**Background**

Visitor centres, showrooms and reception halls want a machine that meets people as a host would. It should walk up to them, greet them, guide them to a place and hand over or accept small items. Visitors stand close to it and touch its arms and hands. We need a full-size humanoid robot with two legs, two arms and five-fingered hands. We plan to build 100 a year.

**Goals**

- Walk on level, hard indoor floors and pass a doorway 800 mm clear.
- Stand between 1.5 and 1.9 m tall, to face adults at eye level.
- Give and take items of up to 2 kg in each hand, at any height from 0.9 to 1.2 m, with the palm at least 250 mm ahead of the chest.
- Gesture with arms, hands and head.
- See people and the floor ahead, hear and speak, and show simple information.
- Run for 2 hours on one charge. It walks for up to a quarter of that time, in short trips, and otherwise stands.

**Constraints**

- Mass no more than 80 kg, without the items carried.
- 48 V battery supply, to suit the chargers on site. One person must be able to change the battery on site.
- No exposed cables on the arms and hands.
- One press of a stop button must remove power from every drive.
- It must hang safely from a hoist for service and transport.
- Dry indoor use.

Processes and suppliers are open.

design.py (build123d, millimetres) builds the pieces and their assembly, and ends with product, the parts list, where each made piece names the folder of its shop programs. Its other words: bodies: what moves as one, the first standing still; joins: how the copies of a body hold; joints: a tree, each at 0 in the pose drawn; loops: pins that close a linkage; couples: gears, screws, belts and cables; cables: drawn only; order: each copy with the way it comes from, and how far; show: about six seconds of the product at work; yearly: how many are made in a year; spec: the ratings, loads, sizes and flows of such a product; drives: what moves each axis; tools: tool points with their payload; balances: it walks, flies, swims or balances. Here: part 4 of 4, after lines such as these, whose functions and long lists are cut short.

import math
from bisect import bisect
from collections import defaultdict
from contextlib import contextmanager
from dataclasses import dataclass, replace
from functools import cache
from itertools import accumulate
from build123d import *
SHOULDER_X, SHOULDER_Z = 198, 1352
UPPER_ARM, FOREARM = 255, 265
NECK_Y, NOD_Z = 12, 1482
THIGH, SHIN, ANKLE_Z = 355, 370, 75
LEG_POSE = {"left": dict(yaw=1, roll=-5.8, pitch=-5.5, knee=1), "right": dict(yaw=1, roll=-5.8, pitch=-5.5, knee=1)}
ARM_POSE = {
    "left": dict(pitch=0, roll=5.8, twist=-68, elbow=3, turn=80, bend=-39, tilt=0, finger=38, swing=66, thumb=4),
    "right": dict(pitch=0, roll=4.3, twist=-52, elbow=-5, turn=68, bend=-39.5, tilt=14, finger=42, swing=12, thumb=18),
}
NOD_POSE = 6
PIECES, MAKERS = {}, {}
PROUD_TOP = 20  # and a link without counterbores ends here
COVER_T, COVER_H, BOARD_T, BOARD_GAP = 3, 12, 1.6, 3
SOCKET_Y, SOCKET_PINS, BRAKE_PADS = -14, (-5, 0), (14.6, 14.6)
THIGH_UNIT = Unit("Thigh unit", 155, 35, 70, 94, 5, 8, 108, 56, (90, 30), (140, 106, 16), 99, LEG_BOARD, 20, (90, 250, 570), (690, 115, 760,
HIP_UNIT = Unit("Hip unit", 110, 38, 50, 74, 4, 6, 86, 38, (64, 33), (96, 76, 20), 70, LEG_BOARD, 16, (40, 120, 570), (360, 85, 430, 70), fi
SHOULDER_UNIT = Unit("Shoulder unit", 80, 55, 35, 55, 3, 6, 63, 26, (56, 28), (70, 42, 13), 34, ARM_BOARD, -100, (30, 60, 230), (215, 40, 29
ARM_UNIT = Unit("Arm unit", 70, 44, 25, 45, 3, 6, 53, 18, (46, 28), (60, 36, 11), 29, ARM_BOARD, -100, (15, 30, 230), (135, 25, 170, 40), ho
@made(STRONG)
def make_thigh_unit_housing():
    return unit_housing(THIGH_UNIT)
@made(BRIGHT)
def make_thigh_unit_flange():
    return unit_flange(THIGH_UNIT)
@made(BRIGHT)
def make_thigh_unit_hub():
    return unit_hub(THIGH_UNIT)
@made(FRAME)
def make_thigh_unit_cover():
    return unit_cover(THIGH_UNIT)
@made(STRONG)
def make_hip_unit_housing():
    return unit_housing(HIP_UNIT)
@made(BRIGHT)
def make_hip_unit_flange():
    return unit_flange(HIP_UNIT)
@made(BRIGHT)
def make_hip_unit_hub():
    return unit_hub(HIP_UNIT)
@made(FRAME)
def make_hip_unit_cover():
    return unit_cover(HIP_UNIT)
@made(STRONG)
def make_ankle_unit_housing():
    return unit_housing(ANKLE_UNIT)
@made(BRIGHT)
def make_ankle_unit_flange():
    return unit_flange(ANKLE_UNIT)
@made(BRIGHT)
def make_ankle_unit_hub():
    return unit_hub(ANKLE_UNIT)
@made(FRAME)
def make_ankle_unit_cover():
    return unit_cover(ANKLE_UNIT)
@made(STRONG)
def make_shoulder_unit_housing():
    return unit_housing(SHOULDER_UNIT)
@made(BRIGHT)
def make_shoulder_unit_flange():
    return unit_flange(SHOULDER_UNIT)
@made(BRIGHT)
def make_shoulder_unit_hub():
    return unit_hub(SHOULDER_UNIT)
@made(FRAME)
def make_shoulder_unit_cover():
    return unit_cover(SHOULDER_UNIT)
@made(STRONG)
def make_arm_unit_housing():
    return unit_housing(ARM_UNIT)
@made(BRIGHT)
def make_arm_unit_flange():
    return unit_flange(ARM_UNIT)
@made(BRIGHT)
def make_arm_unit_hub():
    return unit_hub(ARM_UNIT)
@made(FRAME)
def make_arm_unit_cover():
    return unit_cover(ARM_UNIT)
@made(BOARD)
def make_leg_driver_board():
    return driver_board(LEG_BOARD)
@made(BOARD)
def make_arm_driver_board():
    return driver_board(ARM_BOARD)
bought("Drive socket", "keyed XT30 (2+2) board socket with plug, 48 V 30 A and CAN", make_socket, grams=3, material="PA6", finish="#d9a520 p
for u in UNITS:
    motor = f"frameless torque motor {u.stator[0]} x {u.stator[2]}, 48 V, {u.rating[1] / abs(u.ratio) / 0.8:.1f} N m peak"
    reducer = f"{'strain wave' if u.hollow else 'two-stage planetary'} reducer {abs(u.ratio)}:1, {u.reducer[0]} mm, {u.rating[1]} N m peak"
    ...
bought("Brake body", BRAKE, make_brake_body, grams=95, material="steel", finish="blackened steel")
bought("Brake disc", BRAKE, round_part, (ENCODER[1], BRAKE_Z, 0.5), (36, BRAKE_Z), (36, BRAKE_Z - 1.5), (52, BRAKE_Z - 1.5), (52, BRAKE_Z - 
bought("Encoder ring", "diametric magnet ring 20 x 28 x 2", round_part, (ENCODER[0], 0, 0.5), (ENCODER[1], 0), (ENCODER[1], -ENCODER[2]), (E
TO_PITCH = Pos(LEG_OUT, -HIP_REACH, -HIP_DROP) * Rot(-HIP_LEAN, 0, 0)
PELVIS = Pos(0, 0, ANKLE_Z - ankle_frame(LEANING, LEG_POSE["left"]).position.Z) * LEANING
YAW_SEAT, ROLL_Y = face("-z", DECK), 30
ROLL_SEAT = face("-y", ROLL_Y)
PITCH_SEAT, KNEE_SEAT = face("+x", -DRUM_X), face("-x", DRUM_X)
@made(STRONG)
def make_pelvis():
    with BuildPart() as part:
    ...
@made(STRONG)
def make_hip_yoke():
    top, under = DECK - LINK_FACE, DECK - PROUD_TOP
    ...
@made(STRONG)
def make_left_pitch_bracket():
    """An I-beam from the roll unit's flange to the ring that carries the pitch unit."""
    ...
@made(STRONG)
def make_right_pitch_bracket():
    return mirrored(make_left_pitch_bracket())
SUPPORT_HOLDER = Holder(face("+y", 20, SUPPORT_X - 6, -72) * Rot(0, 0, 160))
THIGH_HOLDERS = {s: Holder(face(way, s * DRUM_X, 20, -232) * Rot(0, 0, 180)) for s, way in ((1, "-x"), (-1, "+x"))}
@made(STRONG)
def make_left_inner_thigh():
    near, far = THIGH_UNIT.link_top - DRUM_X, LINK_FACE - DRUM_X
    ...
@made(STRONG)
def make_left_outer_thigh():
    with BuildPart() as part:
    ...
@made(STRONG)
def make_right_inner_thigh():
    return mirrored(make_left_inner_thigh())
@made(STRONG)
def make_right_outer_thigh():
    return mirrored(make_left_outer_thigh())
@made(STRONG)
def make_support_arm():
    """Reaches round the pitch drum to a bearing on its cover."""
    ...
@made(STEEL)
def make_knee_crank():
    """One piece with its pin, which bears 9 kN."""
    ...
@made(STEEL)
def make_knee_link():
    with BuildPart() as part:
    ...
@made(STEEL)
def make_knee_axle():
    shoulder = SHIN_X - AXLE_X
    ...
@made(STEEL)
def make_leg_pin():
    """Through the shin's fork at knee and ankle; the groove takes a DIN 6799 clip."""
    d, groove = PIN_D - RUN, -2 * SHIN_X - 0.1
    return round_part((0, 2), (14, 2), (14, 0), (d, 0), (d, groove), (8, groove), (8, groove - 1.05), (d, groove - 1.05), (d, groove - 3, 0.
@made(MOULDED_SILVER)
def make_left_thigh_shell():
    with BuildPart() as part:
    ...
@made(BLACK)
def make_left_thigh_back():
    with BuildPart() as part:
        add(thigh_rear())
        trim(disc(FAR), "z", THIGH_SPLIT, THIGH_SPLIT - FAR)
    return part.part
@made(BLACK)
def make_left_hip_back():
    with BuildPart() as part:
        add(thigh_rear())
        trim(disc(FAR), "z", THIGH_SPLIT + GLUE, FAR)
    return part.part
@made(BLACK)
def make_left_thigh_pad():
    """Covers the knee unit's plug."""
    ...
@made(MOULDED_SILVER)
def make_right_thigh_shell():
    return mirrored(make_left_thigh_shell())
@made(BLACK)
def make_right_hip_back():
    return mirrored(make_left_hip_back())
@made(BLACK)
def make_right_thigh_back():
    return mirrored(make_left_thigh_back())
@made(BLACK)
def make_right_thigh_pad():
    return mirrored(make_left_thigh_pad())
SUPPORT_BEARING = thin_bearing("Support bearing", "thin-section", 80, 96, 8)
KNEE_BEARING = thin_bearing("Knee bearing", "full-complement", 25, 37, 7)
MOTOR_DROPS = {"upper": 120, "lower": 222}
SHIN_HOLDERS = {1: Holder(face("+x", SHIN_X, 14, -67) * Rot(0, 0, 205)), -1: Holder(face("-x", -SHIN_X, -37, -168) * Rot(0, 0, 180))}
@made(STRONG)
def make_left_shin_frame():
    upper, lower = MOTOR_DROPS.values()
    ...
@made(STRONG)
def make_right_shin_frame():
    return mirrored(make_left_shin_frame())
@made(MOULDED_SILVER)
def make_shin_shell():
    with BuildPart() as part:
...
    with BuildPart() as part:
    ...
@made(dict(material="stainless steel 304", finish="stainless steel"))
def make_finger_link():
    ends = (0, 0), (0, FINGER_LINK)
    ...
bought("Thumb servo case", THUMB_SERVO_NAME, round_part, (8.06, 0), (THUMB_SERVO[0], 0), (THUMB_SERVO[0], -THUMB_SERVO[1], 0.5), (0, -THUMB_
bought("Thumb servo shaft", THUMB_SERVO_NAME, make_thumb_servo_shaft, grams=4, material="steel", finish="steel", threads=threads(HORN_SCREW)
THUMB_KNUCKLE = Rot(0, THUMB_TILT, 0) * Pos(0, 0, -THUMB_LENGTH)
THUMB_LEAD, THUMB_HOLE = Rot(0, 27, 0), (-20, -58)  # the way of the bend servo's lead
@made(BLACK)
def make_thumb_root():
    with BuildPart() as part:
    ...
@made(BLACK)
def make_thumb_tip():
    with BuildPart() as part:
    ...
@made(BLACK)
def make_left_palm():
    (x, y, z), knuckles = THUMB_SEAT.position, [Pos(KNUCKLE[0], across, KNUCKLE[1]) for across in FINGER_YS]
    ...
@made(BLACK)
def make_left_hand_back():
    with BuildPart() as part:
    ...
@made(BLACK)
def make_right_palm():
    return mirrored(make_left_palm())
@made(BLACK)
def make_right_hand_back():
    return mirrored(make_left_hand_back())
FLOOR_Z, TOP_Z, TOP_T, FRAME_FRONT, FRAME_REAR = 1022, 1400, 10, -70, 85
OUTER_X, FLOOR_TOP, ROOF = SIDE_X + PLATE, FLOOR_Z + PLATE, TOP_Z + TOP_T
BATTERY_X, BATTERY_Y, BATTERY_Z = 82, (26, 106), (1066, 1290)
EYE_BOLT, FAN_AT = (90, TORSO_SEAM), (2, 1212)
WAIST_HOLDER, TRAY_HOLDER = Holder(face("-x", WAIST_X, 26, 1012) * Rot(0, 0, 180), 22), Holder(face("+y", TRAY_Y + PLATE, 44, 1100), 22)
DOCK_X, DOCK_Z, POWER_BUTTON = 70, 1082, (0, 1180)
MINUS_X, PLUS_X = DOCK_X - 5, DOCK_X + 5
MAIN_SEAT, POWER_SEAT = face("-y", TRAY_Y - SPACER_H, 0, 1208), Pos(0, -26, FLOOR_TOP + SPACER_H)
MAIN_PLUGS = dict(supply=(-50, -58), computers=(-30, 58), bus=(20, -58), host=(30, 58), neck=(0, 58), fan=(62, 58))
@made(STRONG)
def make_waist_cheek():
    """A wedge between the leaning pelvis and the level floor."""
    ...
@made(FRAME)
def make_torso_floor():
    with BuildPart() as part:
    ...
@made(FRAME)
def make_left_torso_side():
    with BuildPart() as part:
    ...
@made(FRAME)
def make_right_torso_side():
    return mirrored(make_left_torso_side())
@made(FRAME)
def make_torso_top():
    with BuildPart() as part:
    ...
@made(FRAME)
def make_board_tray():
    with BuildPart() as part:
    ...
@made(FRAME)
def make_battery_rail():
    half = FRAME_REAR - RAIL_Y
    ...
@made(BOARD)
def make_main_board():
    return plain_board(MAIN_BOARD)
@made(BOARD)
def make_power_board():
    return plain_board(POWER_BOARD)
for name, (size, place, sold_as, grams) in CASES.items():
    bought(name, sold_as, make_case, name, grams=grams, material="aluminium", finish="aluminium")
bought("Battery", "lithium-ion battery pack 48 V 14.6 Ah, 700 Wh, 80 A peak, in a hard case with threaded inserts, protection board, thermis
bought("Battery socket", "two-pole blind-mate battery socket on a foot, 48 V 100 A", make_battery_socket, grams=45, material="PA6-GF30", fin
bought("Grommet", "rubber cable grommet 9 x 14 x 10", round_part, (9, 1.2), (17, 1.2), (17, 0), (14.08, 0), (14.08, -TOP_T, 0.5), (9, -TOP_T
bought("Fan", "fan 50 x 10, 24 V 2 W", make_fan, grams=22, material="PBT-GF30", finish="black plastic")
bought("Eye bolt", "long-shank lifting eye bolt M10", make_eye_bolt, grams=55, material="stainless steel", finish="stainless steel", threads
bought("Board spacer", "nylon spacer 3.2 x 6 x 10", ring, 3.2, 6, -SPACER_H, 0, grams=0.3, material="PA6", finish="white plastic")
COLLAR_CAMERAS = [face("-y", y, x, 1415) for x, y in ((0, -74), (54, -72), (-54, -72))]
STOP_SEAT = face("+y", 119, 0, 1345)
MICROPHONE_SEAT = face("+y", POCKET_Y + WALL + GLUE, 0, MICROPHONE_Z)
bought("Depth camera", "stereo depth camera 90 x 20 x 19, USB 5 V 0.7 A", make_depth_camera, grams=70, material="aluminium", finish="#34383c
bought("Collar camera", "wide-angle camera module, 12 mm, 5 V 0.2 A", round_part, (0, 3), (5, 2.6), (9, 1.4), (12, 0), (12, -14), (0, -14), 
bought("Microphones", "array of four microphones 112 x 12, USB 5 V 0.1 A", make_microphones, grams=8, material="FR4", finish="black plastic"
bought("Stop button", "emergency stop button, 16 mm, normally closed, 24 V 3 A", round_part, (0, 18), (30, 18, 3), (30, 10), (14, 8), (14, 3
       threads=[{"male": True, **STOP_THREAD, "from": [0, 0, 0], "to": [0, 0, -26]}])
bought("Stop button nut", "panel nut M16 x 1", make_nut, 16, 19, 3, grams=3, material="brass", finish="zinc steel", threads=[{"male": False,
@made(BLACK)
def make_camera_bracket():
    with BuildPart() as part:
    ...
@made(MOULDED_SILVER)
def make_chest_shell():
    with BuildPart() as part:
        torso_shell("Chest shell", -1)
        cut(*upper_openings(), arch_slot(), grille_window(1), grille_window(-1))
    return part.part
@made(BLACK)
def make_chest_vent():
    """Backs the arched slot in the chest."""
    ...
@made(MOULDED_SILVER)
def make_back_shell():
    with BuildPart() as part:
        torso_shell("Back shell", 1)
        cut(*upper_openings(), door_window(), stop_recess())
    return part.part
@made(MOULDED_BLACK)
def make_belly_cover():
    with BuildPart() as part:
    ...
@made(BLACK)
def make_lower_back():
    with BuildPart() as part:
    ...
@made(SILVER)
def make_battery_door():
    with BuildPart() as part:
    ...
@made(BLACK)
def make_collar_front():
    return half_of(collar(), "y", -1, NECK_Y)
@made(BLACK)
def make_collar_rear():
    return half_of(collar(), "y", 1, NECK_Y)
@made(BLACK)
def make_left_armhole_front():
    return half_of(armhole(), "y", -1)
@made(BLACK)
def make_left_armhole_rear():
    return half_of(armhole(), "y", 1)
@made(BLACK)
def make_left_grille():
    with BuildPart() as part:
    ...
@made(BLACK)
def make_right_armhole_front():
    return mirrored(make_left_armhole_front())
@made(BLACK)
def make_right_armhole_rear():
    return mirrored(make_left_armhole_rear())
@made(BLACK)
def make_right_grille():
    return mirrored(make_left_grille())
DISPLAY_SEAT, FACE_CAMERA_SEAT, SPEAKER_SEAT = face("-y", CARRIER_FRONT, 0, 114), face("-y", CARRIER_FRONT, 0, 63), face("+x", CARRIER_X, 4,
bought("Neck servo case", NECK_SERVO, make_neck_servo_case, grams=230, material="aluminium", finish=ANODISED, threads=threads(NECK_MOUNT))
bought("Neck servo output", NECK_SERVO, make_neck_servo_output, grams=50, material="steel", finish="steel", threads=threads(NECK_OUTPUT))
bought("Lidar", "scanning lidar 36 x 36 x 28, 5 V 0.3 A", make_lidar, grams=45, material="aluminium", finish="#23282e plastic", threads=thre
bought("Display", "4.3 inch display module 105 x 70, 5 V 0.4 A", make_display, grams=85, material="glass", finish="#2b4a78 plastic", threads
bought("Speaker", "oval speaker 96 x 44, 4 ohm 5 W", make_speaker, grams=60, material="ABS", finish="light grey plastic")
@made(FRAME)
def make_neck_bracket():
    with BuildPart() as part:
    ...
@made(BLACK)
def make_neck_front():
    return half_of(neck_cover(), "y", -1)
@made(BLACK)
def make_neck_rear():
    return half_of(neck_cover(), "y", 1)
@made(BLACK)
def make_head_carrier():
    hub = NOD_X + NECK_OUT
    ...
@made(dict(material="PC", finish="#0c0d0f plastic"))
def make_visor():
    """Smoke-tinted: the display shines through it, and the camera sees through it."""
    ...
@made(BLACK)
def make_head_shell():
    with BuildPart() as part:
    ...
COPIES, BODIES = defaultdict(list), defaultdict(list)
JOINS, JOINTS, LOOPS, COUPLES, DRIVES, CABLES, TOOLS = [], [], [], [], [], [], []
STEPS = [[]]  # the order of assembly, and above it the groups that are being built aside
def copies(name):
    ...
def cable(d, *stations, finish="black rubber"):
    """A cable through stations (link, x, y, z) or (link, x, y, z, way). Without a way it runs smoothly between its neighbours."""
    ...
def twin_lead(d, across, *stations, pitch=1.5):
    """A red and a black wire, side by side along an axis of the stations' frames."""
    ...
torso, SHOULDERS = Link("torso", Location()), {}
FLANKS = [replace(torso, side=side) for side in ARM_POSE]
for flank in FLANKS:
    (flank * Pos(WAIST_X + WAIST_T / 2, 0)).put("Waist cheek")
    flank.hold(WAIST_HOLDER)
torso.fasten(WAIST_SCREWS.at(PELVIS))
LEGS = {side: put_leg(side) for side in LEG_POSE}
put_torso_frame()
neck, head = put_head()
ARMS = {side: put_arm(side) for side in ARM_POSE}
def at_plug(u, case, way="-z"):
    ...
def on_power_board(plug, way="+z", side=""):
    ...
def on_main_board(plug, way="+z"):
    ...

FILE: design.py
def wire_leg(flank, hip, yoke, bracket, thigh, shin):
    pelvis, pitch_case = flank * PELVIS, bracket * TO_PITCH
    waist, under = flank.through(WAIST_HOLDER), (pelvis, 14, 12, 70, "-z")
    behind, crossing = (thigh, -52, 42, -118), (thigh, 0, 48, -148, "+x")
    # The loop between pelvis and thigh is long enough for all three hip axes at their ends.
    trunk = [on_power_board("leg", "+y", flank.side), (flank, 14, 26, 1024, "-z"), waist, under, (pelvis, 14, 60, 20), (pelvis, 18, 74, -36), (pelvis, 28, 8, -58), (pelvis, 36, -60, -56), thigh.through(SUPPORT_HOLDER), behind, crossing]
    cable(6, *trunk, (thigh, 48, 26, -122), (thigh, 66, -2, -82), (thigh, 73, -2, -48), (thigh, 74, 0, SOCKET_Y, "+z"))
    cable(2.5, on_power_board("leg_bus", "+y", flank.side), (flank, 20, 22, 1038), waist)
    cable(4, *trunk[:3], (flank, 41, 14, 995, "+x"), (flank, 88, -10, 1002), at_plug(HIP_UNIT, hip * YAW_SEAT, (-0.5, 0, 1)))
    cable(4, *trunk[:4], (pelvis, 30, 70, 25), (yoke, -45, 104, -8), at_plug(HIP_UNIT, yoke * ROLL_SEAT, "+z"))
    cable(5, *trunk[:7], (pitch_case, -88, 17, SOCKET_Y, "-y"), at_plug(THIGH_UNIT, pitch_case * PITCH_SEAT, "+z"))
    for s, start, which in ((1, trunk, "upper"), (-1, trunk[:-1], "lower")):
        knee = [(thigh, s * 17, 36, -190), thigh.through(THIGH_HOLDERS[s]), (thigh, s * 21, 28, -THIGH, "-z"), (shin, s * 21, 11, -38)]
        tied = shin.through(SHIN_HOLDERS[s])
        round_crank = [tied, (shin, 39, 27, -104)] if s > 0 else [(shin, -21, -24, -64), tied, (shin, -37, -22, -202)]
        cable(4, *start, *knee, *round_crank, (shin, s * 37, 0, SOCKET_Y - MOTOR_DROPS[which]))


def wire_arm(flank, shoulder, shoulder_bracket, upper, fork, elbow, forearm, hand, thumb):
    rising = [flank.through(TRAY_HOLDER), (flank, 40, 21, 1150, "+z"), (flank, 20, 21, 1265, "+z"), (flank, 12, 0, 1312, "+z")]
    through_shoulder = [(shoulder_bracket, -96, 0, 0, "+x"), (shoulder_bracket, -80, 0, 0, "+x"), (shoulder_bracket, -54, 7, 0), (shoulder_bracket, -46, 24, 0, "+y"),
                        (shoulder_bracket, -22, 47, 12, (1, 0, 0.4)), (upper, 8, 48, 0, "-z")]
    in_tube, in_dish, in_cuff, in_forearm = (upper, -14, 16, -41.5, (0.5, -1, -0.1)), (elbow, -41, 0, -3, (-1, 0, -1.4)), (elbow, -20, 14, -35.3, "+x"), (forearm, 0, 0, TURN_Z - PROUD_TOP, "-z")
    under_dish, in_palm = [(elbow, -43, 6, -22, "-z"), (elbow, -31, 12, -35.6, "+x")], (hand, *PALM_HOLE, -36, "-z")
    cable(4, on_power_board("arm", "+z", flank.side), *rising, (flank, 29, 0, SHOULDER_Z, "+x"), *through_shoulder,
          (upper, -7, 47, -28), (upper, -16, 33, -41), in_tube, (upper, 0, 0, -60, "-z"), (fork, 0, 0, -140, "-z"), (fork, 13, 13, -184), (fork, 33, 25, -208), (fork, 41.5, 22.6, 12 - UPPER_ARM, "-z"), (fork, 41.5, 10.6, -UPPER_ARM, "-y"),
          (fork, 29.5, -1.4, -UPPER_ARM, "-x"), (elbow, -31, 0, 1.4, "-x"), in_dish, *under_dish, in_cuff, (elbow, 0.8, -1, -52, "-z"), in_forearm, (forearm, -2, -16, -165), (forearm, -2, 22, -208), (forearm, -2, 24, -240), in_palm)
    cable(2.5, on_power_board("arm_bus", "+z", flank.side), *rising, at_plug(SHOULDER_UNIT, shoulder * SHOULDER_SEAT, "+z"))
    cable(2.5, *through_shoulder, at_plug(SHOULDER_UNIT, upper * ABDUCT_SEAT, (-1, -1, 1)))
    cable(2.5, in_tube, (upper, -14, 7, -46), at_plug(ARM_UNIT, upper * TWIST_SEAT, "+z"))
    cable(2, (elbow, -36, 4, SOCKET_Y, "-x"), *under_dish, in_cuff, (elbow, -12, 2, FOOT_Z + 1, (-0.3, -1, -0.6)))
    for s in (1, -1):
        cable(2, in_forearm, (forearm, WRIST_LEVER - 8, s * SERVO_Y, -155, "+x"))
    for y in FINGER_YS:
        twin_lead(0.9, "x", in_palm, (hand, 7, y, -50, "-z"))
    (x, y, z), lead = THUMB_SEAT.position, thumb * THUMB_KNUCKLE * THUMB_LEAD
    twin_lead(0.9, "y", in_palm, (hand, 3, 0, z + 4.5, "-y"), (hand, -3, y + 3, z + 4.5, "-x"), (hand, x + 7.5, y + 3, z + 4.5))
    twin_lead(0.9, "y", in_palm, (hand, 8, THUMB_HOLE[0], -47, "-z"), (hand, -3, *THUMB_HOLE, "-x"), (hand, -13, *THUMB_HOLE, "-x"), (lead, 0, 0, 29, "-z"), (lead, 0, 0, 8, "-z"))


def wire_torso():
    at = lambda *station: (torso, *station)
    pole = lambda x: (at(x, y, DOCK_Z, "-y") for y in (BATTERY_Y[0], 12))
    board, x, *inlet = on_power_board("inlet", "-z")
    cable(6, *pole(PLUS_X), at(66, -36, 1067, "-y"), at(60, -62, 1091, "+z"), finish="red plastic")
    cable(6, at(x + 3.6, -55, 1091, "-z"), (board, x + 3.6, *inlet), finish="red plastic")
    cable(6, *pole(MINUS_X), at(42, -34, 1069), (board, x - 3.6, *inlet))
    cable(2.5, on_power_board("coil"), at(70, -48, 1091, "+z"))
    cable(3, at(0, STOP_SEAT.position.Y - 26, STOP_SEAT.position.Z, "-y"), at(0, 21, 1290, "-z"), at(0, 21, 1140, "-z"), at(0, -18, 1068), on_power_board("stop", "-z"))
    cable(4, at(30, -44, 1104, "-x"), at(11, -44, 1104, "-x"))
    cable(3, at(-50, -54, 1117, "+z"), on_main_board("supply", "+y"))
    cable(4, on_power_board("bus"), at(20, -56, 1100, "+z"), on_main_board("bus", "+y"))
    cable(3, on_main_board("host", "+y"), at(30, -34, 1296, "+y"), at(30, -16, 1250, "-z"))
    cable(3, at(14, -16, 1250, "+z"), at(0, -16, 1268, "-x"), at(-14, -16, 1250, "-z"))
    for x in (-56, 22):
        cable(3, on_main_board("computers", "+y"), at(x / 2 - 15, -34, 1296), at(x, -8, 1250, "-z"))
    cable(2.5, at(12, 43, 1037, "-y"), at(26, 18, 1062, "+z"), at(58, 12, 1105), at(66, -10, 1150, "+z"))
    cable(3, at(12, -72, 950, (0, -0.5, 1)), at(-40, -80, 1030, "+z"), at(-66, -34, 1067, "+y"), at(-66, -10, 1150, "+z"))
    cable(2.5, (torso * MICROPHONE_SEAT, 0, 0, 3, "+z"), at(-26, -74, 1068), at(-74, -30, 1069, "+y"), at(-74, -10, 1150, "+z"))
    for flank in FLANKS:
        plug = flank * MAIN_SEAT * Pos(*MAIN_PLUGS["fan"], BOARD_T) * Rot(0, 0, 90 if flank.side == "left" else -90)
        twin_lead(1.6, "y", (flank, OUTER_X, *FAN_AT, "-x"), (flank, 92.5, 0, 1228, "+z"), (flank, 92.5, -10, 1265), (flank, 80, -34, 1293), (flank, 72, -62, 1284), (plug, 0, 0, 2, "-z"), pitch=2.5)
    for k, place in enumerate(COLLAR_CAMERAS):
        cable(2, (torso * place, 0, 0, -14, "-z"), at(place.position.X, -50, 1404, "-z"), at(-24 - 6 * k, -30, 1305), at(-24 - 6 * k, -20, 1250, "-z"))
    slack = [at(-8, 24, 1298), at(-12, 62, 1312), at(-10, 73, 1346), at(-2, 52, 1380)]  # the head draws on this loop through the grommet
    in_neck, in_head = (neck, 0, 36, 1425, "+z"), (head, 0, 28, 45, "+z")
    cable(5, at(-8, 5, 1250, "+z"), *slack, at(0, NECK_Y + 36, TOP_Z, "+z"), in_neck, (neck, 0, 33, NOD_Z, "+z"), in_head)
    cable(2.5, on_main_board("neck", "+y"), at(0, -20, 1325), at(0, NECK_Y, TOP_Z - 40, "+z"))
    cable(2, in_neck, (neck, -8, 31, 1440), (neck, -10, 14, 1436, "-y"))
    cable(2, in_neck, (neck, -10, 30, 1455), (neck, -10, 16, NOD_Z - 16, (0, -1, 1)))
    for place, depth in ((DISPLAY_SEAT, 0), (FACE_CAMERA_SEAT, 0)):
        cable(3, in_head, (head * place, 0, 0, depth, "+z"))
    for side in ARM_POSE:
        twin_lead(1.2, "x", in_head, (replace(head, side=side) * SPEAKER_SEAT, 0, 0, -12, "+z"))


wire_torso()
for flank in FLANKS:
    wire_leg(flank, **LEGS[flank.side])
    wire_arm(flank, **ARMS[flank.side])


if __name__ == "__main__":
    assembly = Compound(children=[
        *copies("Pelvis"),  # Pelvis
        *copies("Waist cheek"),  # Waist cheek
        *copies("Cable holder 22"),  # Cable holder 22
        *copies("Screw M6x20"),  # Screw M6x20
        *copies("Hip unit housing"),  # Hip unit housing
        *copies("Hip unit seal"),  # Hip unit seal
        *copies("Hip unit bearing outer ring"),  # Hip unit bearing outer ring
        *copies("Hip unit bearing inner ring"),  # Hip unit bearing inner ring
        *copies("Hip unit reducer case"),  # Hip unit reducer case
        *copies("Bearing 6802 outer ring"),  # Bearing 6802 outer ring
        *copies("Bearing 6802 inner ring"),  # Bearing 6802 inner ring
        *copies("Hip unit reducer input"),  # Hip unit reducer input
        *copies("Hip unit reducer output"),  # Hip unit reducer output
        *copies("Dowel 3x24"),  # Dowel 3x24
        *copies("Screw M4x10"),  # Screw M4x10
        *copies("Hip unit flange"),  # Hip unit flange
        *copies("Hip unit stator"),  # Hip unit stator
        *copies("Hip unit hub"),  # Hip unit hub
        *copies("Hip unit rotor"),  # Hip unit rotor
        *copies("Encoder ring"),  # Encoder ring
        *copies("Hip unit cover"),  # Hip unit cover
        *copies("Leg driver board"),  # Leg driver board
        *copies("Drive socket"),  # Drive socket
        *copies("Screw M2x5"),  # Screw M2x5
        *copies("Screw M3x8"),  # Screw M3x8
        *copies("Hip yoke"),  # Hip yoke
        *copies("Screw M4x30"),  # Screw M4x30
        *copies("Left pitch bracket"),  # Left pitch bracket
        *copies("Thigh unit housing"),  # Thigh unit housing
        *copies("Thigh unit seal"),  # Thigh unit seal
        *copies("Thigh unit bearing outer ring"),  # Thigh unit bearing outer ring
        *copies("Thigh unit bearing inner ring"),  # Thigh unit bearing inner ring
        *copies("Thigh unit reducer case"),  # Thigh unit reducer case
        *copies("Thigh unit reducer input"),  # Thigh unit reducer input
        *copies("Thigh unit reducer output"),  # Thigh unit reducer output
        *copies("Dowel 4x24"),  # Dowel 4x24
        *copies("Screw M5x10"),  # Screw M5x10
        *copies("Thigh unit flange"),  # Thigh unit flange
        *copies("Thigh unit stator"),  # Thigh unit stator
        *copies("Thigh unit hub"),  # Thigh unit hub
        *copies("Thigh unit rotor"),  # Thigh unit rotor
        *copies("Thigh unit cover"),  # Thigh unit cover
        *copies("Left inner thigh"),  # Left inner thigh
        *copies("Screw M5x25"),  # Screw M5x25
        *copies("Cable holder 6"),  # Cable holder 6
        *copies("Dowel 6x24"),  # Dowel 6x24
        *copies("Support arm"),  # Support arm
        *copies("Support bearing outer ring"),  # Support bearing outer ring
        *copies("Support bearing inner ring"),  # Support bearing inner ring
        *copies("Screw M5x16"),  # Screw M5x16
        *copies("Left outer thigh"),  # Left outer thigh
        *copies("Knee crank"),  # Knee crank
        *copies("Knee link"),  # Knee link
        *copies("Bush 12x8"),  # Bush 12x8
        *copies("Bush 10x8"),  # Bush 10x8
        *copies("Screw M5x35"),  # Screw M5x35
        *copies("Left shin frame"),  # Left shin frame
        *copies("Knee bearing outer ring"),  # Knee bearing outer ring
        *copies("Knee bearing inner ring"),  # Knee bearing inner ring
        *copies("Ankle cross"),  # Ankle cross
        *copies("Toe block"),  # Toe block
        *copies("Heel block"),  # Heel block
        *copies("Foot plate"),  # Foot plate
        *copies("Screw M5x12"),  # Screw M5x12
        *copies("Shoe"),  # Shoe
        *copies("Tapping screw 2.9x13"),  # Tapping screw 2.9x13
        *copies("Sole"),  # Sole
        *copies("Leg pin"),  # Leg pin
        *copies("E-clip 8"),  # E-clip 8
        *copies("Ankle unit housing"),  # Ankle unit housing
        *copies("Ankle unit seal"),  # Ankle unit seal
        *copies("Ankle unit bearing outer ring"),  # Ankle unit bearing outer ring
        *copies("Ankle unit bearing inner ring"),  # Ankle unit bearing inner ring
        *copies("Ankle unit reducer case"),  # Ankle unit reducer case
        *copies("Ankle unit reducer input"),  # Ankle unit reducer input
        *copies("Ankle unit reducer output"),  # Ankle unit reducer output
        *copies("Dowel 2x24"),  # Dowel 2x24
        *copies("Ankle unit flange"),  # Ankle unit flange
        *copies("Ankle unit stator"),  # Ankle unit stator
        *copies("Ankle unit hub"),  # Ankle unit hub
        *copies("Ankle unit rotor"),  # Ankle unit rotor
        *copies("Ankle unit cover"),  # Ankle unit cover
        *copies("Arm driver board"),  # Arm driver board
        *copies("Screw M2.5x8"),  # Screw M2.5x8
        *copies("Screw M3x10"),  # Screw M3x10
        *copies("Ankle crank"),  # Ankle crank
        *copies("Screw M3x25"),  # Screw M3x25
        *copies("Upper ankle rod"),  # Upper ankle rod
        *copies("Jam nut"),  # Jam nut
        *copies("Rod end"),  # Rod end
        *copies("Rod end ball"),  # Rod end ball
        *copies("Button screw M8x30"),  # Button screw M8x30
        *copies("Lower ankle rod"),  # Lower ankle rod
        *copies("Standoff M3x22"),  # Standoff M3x22
        *copies("Standoff M3x8"),  # Standoff M3x8
        *copies("Shin shell"),  # Shin shell
        *copies("Button screw M3x6"),  # Button screw M3x6
        *copies("Knee axle"),  # Knee axle
        *copies("Left thigh shell"),  # Left thigh shell
        *copies("Tapping screw 2.9x25"),  # Tapping screw 2.9x25
        *copies("Left thigh pad"),  # Left thigh pad
        *copies("Left thigh back"),  # Left thigh back
        *copies("Left hip back"),  # Left hip back
        *copies("Right pitch bracket"),  # Right pitch bracket
        *copies("Right inner thigh"),  # Right inner thigh
        *copies("Right outer thigh"),  # Right outer thigh
        *copies("Right shin frame"),  # Right shin frame
        *copies("Right thigh shell"),  # Right thigh shell
        *copies("Right thigh pad"),  # Right thigh pad
        *copies("Right thigh back"),  # Right thigh back
        *copies("Right hip back"),  # Right hip back
        *copies("Torso floor"),  # Torso floor
        *copies("Board spacer"),  # Board spacer
        *copies("Power board"),  # Power board
        *copies("Screw M3x18"),  # Screw M3x18
        *copies("Inertial sensor"),  # Inertial sensor
        *copies("Battery socket"),  # Battery socket
        *copies("Screw M3x12"),  # Screw M3x12
        *copies("Left torso side"),  # Left torso side
        *copies("Shoulder unit housing"),  # Shoulder unit housing
        *copies("Shoulder unit seal"),  # Shoulder unit seal
        *copies("Shoulder unit bearing outer ring"),  # Shoulder unit bearing outer ring
        *copies("Shoulder unit bearing inner ring"),  # Shoulder unit bearing inner ring
        *copies("Shoulder unit reducer case"),  # Shoulder unit reducer case
        *copies("Shoulder unit reducer input"),  # Shoulder unit reducer input
        *copies("Shoulder unit reducer output"),  # Shoulder unit reducer output
        *copies("Shoulder unit flange"),  # Shoulder unit flange
        *copies("Shoulder unit stator"),  # Shoulder unit stator
        *copies("Shoulder unit hub"),  # Shoulder unit hub
        *copies("Shoulder unit rotor"),  # Shoulder unit rotor
        *copies("Brake body"),  # Brake body
        *copies("Brake disc"),  # Brake disc
        *copies("Shoulder unit cover"),  # Shoulder unit cover
        *copies("Cable tube 88"),  # Cable tube 88
        *copies("Battery rail"),  # Battery rail
        *copies("Screw M4x16"),  # Screw M4x16
        *copies("Fan"),  # Fan
        *copies("Screw M3x16"),  # Screw M3x16
        *copies("Right torso side"),  # Right torso side
        *copies("Board tray"),  # Board tray
        *copies("Perception computer"),  # Perception computer
        *copies("Motion computer"),  # Motion computer
        *copies("Converter"),  # Converter
        *copies("Contactor"),  # Contactor
        *copies("Main board"),  # Main board
        *copies("Camera bracket"),  # Camera bracket
        *copies("Depth camera"),  # Depth camera
        *copies("Torso top"),  # Torso top
        *copies("Grommet"),  # Grommet
        *copies("Neck servo case"),  # Neck servo case
        *copies("Neck servo output"),  # Neck servo output
        *copies("Screw M4x20"),  # Screw M4x20
        *copies("Neck bracket"),  # Neck bracket
        *copies("Lidar"),  # Lidar
        *copies("Neck front"),  # Neck front
        *copies("Neck rear"),  # Neck rear
        *copies("Collar front"),  # Collar front
        *copies("Collar rear"),  # Collar rear
        *copies("Collar camera"),  # Collar camera
        *copies("Head carrier"),  # Head carrier
        *copies("Display"),  # Display
        *copies("Screw M3x6"),  # Screw M3x6
        *copies("Speaker"),  # Speaker
        *copies("Tapping screw 2.2x6.5"),  # Tapping screw 2.2x6.5
        *copies("Head shell"),  # Head shell
        *copies("Tapping screw 2.9x9.5"),  # Tapping screw 2.9x9.5
        *copies("Visor"),  # Visor
        *copies("Tapping screw 2.2x9.5"),  # Tapping screw 2.2x9.5
        *copies("Standoff M3x15"),  # Standoff M3x15
        *copies("Standoff M3x14"),  # Standoff M3x14
        *copies("Belly cover"),  # Belly cover
        *copies("Microphones"),  # Microphones
        *copies("Standoff M3x34"),  # Standoff M3x34
        *copies("Chest shell"),  # Chest shell
        *copies("Chest vent"),  # Chest vent
        *copies("Back shell"),  # Back shell
        *copies("Stop button"),  # Stop button
        *copies("Stop button nut"),  # Stop button nut
        *copies("Lower back"),  # Lower back
        *copies("Left grille"),  # Left grille
        *copies("Eye bolt"),  # Eye bolt
        *copies("Right grille"),  # Right grille
        *copies("Battery"),  # Battery
        *copies("Battery door"),  # Battery door
        *copies("Shoulder spacer"),  # Shoulder spacer
        *copies("Screw M3x30"),  # Screw M3x30
        *copies("Left armhole front"),  # Left armhole front
        *copies("Left armhole rear"),  # Left armhole rear
        *copies("Left shoulder bracket"),  # Left shoulder bracket
        *copies("Arm tube"),  # Arm tube
        *copies("Arm unit housing"),  # Arm unit housing
        *copies("Arm unit seal"),  # Arm unit seal
        *copies("Arm unit bearing outer ring"),  # Arm unit bearing outer ring
        *copies("Arm unit bearing inner ring"),  # Arm unit bearing inner ring
        *copies("Arm unit reducer case"),  # Arm unit reducer case
        *copies("Arm unit reducer input"),  # Arm unit reducer input
        *copies("Arm unit reducer output"),  # Arm unit reducer output
        *copies("Arm unit flange"),  # Arm unit flange
        *copies("Arm unit stator"),  # Arm unit stator
        *copies("Arm unit hub"),  # Arm unit hub
        *copies("Arm unit rotor"),  # Arm unit rotor
        *copies("Arm unit cover"),  # Arm unit cover
        *copies("Screw M2.5x16"),  # Screw M2.5x16
        *copies("Cable tube 77"),  # Cable tube 77
        *copies("Arm yoke"),  # Arm yoke
        *copies("Screw M2.5x12"),  # Screw M2.5x12
        *copies("Shoulder band"),  # Shoulder band
        *copies("Elbow spacer"),  # Elbow spacer
        *copies("Elbow fork"),  # Elbow fork
        *copies("Forearm yoke"),  # Forearm yoke
        *copies("Screw M2.5x25"),  # Screw M2.5x25
        *copies("Cable tube 71"),  # Cable tube 71
        *copies("Elbow tongue"),  # Elbow tongue
        *copies("Screw M2.5x20"),  # Screw M2.5x20
        *copies("Cuff front"),  # Cuff front
        *copies("Cuff rear"),  # Cuff rear
        *copies("Forearm frame"),  # Forearm frame
        *copies("Bush 8x12"),  # Bush 8x12
        *copies("Left palm"),  # Left palm
        *copies("Finger base"),  # Finger base
        *copies("Finger servo case"),  # Finger servo case
        *copies("Finger servo rod"),  # Finger servo rod
        *copies("Fingertip"),  # Fingertip
        *copies("Finger link"),  # Finger link
        *copies("Spring pin 2x10"),  # Spring pin 2x10
        *copies("Finger root"),  # Finger root
        *copies("Spring pin 3x18"),  # Spring pin 3x18
        *copies("Spring pin 2x18"),  # Spring pin 2x18
        *copies("Spring pin 2x8"),  # Spring pin 2x8
        *copies("Thumb servo case"),  # Thumb servo case
        *copies("Thumb servo shaft"),  # Thumb servo shaft
        *copies("Thumb root"),  # Thumb root
        *copies("Thumb tip"),  # Thumb tip
        *copies("Left hand back"),  # Left hand back
        *copies("Wrist flange"),  # Wrist flange
        *copies("Wrist cross"),  # Wrist cross
        *copies("Dowel 5x26"),  # Dowel 5x26
        *copies("E-clip 6"),  # E-clip 6
        *copies("Wrist servo case"),  # Wrist servo case
        *copies("Wrist servo rod"),  # Wrist servo rod
        *copies("Wrist servo ball"),  # Wrist servo ball
        *copies("Forearm pad"),  # Forearm pad
        *copies("Forearm sleeve"),  # Forearm sleeve
        *copies("Elbow disc"),  # Elbow disc
        *copies("Screw M2x8"),  # Screw M2x8
        *copies("Elbow cowl"),  # Elbow cowl
        *copies("Left outer sleeve"),  # Left outer sleeve
        *copies("Left inner sleeve"),  # Left inner sleeve
        *copies("Left cap front"),  # Left cap front
        *copies("Left cap rear"),  # Left cap rear
        *copies("Right armhole front"),  # Right armhole front
        *copies("Right armhole rear"),  # Right armhole rear
        *copies("Right shoulder bracket"),  # Right shoulder bracket
        *copies("Right palm"),  # Right palm
        *copies("Right hand back"),  # Right hand back
        *copies("Right outer sleeve"),  # Right outer sleeve
        *copies("Right inner sleeve"),  # Right inner sleeve
        *copies("Right cap front"),  # Right cap front
        *copies("Right cap rear"),  # Right cap rear
    ])


def stance(seconds, neck_yaw=0, neck_pitch=0, **limbs):
    """The soles stay level."""
    move = {"neck yaw": neck_yaw, "neck pitch": neck_pitch - NOD_POSE}
    for side in ("left", "right"):
        leg = {key: angle - LEG_POSE[side][key] for key, angle in {**READY_LEG, **limbs.get(f"{side}_leg", {})}.items()}
        arm = {key: angle - ARM_POSE[side][key] for key, angle in {**READY_ARM, **limbs.get(f"{side}_arm", {})}.items()}
        angles = {
            "hip yaw": leg["yaw"], "hip roll": leg["roll"], "hip pitch": leg["pitch"], "knee": leg["knee"], "ankle pitch": leg["knee"] - leg["pitch"], "ankle roll": -leg["roll"],
            "shoulder pitch": arm["pitch"], "shoulder roll": arm["roll"], "arm twist": arm["twist"], "elbow": arm["elbow"], "forearm twist": arm["turn"], "wrist tilt": arm["tilt"], "wrist bend": arm["bend"],
            "thumb swing": arm["swing"], "thumb bend": arm["thumb"], **{f"finger {k}": arm["finger"] for k in range(1, 5)},
        }
        move |= {f"{side} {joint}": round(angle, 1) for joint, angle in angles.items()}
    return {"move": move, "seconds": seconds}


READY_LEG = dict(yaw=0, roll=0, pitch=14, knee=28)
READY_ARM = dict(pitch=0, roll=16, twist=0, elbow=15, turn=0, bend=0, tilt=0, finger=20, swing=10, thumb=5)

product = {
    "name": "Full-size humanoid service robot",
    "yearly": 100,
    "pieces": {name: PIECES[name] for name in COPIES},
    "bodies": BODIES,
    "joins": JOINS,
    "joints": JOINTS,
    "loops": LOOPS,
    "couples": COUPLES,
    "drives": DRIVES,
    "tools": TOOLS,
    "balances": True,  # without power it hangs from its two eye bolts
    # Supply rails
    #   48 V, 7 A on average and 60 A peak: battery with its on/off button > socket > fuse and contactor > power board > a fused branch to each leg (30 A) and arm (10 A).
    #   24 V 15 A and 8 V 8 A: converter, fed ahead of the contactor > main board > computers, fans, neck, wrists and hands.
    #   5 V: from the computers' USB ports to cameras, lidar, microphones, display and inertial sensor. 3.3 V: a regulator on each board.
    # Drives and inputs
    #   22 joint units: motor, encoder and (at the shoulders) brake are on the unit's own driver board; the limb's trunk brings 48 V and CAN to its socket.
    #   4 wrist, 8 finger and 4 thumb servos: drivers built in, on the arm's trunk. 2 neck servos: drivers built in, on the main board's neck plug.
    #   Stop button: normally closed, in series with the contactor's coil through the power board, so that it cuts the drives' 48 V; the main board reads it and cuts the servo rails.
    #   2 fans: the main board's fan plugs. Cameras, lidar, microphones, display, speakers: perception computer. Inertial sensor: motion computer.
    "cables": CABLES,
    "order": STEPS[0],
    "show": [
        stance(1),
        stance(0.8, left_leg=dict(yaw=8, pitch=50, knee=75), right_leg=dict(pitch=4), left_arm=dict(pitch=-22), right_arm=dict(pitch=25, elbow=45)),
        stance(0.8, right_leg=dict(yaw=8, pitch=50, knee=75), left_leg=dict(pitch=4), right_arm=dict(pitch=-22), left_arm=dict(pitch=25, elbow=45)),
        stance(1.2, -25, -8, right_arm=dict(pitch=65, roll=35, twist=25, elbow=100, turn=-70, finger=2), left_arm=dict(elbow=40)),
        stance(0.6, -10, right_arm=dict(pitch=65, roll=35, twist=-5, elbow=95, turn=-70, tilt=15, finger=2), left_arm=dict(pitch=30, elbow=60, tilt=-12, finger=2, swing=60)),
        stance(0.9, 20, 16, right_arm=dict(pitch=15, elbow=45), left_arm=dict(pitch=40, elbow=50, turn=30, bend=15, finger=36, swing=66, thumb=4)),
        stance(0.7),
        stance(1, 0, NOD_POSE, left_leg=LEG_POSE["left"], right_leg=LEG_POSE["right"], left_arm=ARM_POSE["left"], right_arm=ARM_POSE["right"]),
    ],
    "spec": {"grams": 69000, "size": [None, None, 1690], "volts": 48, "run_hours": 2},
}
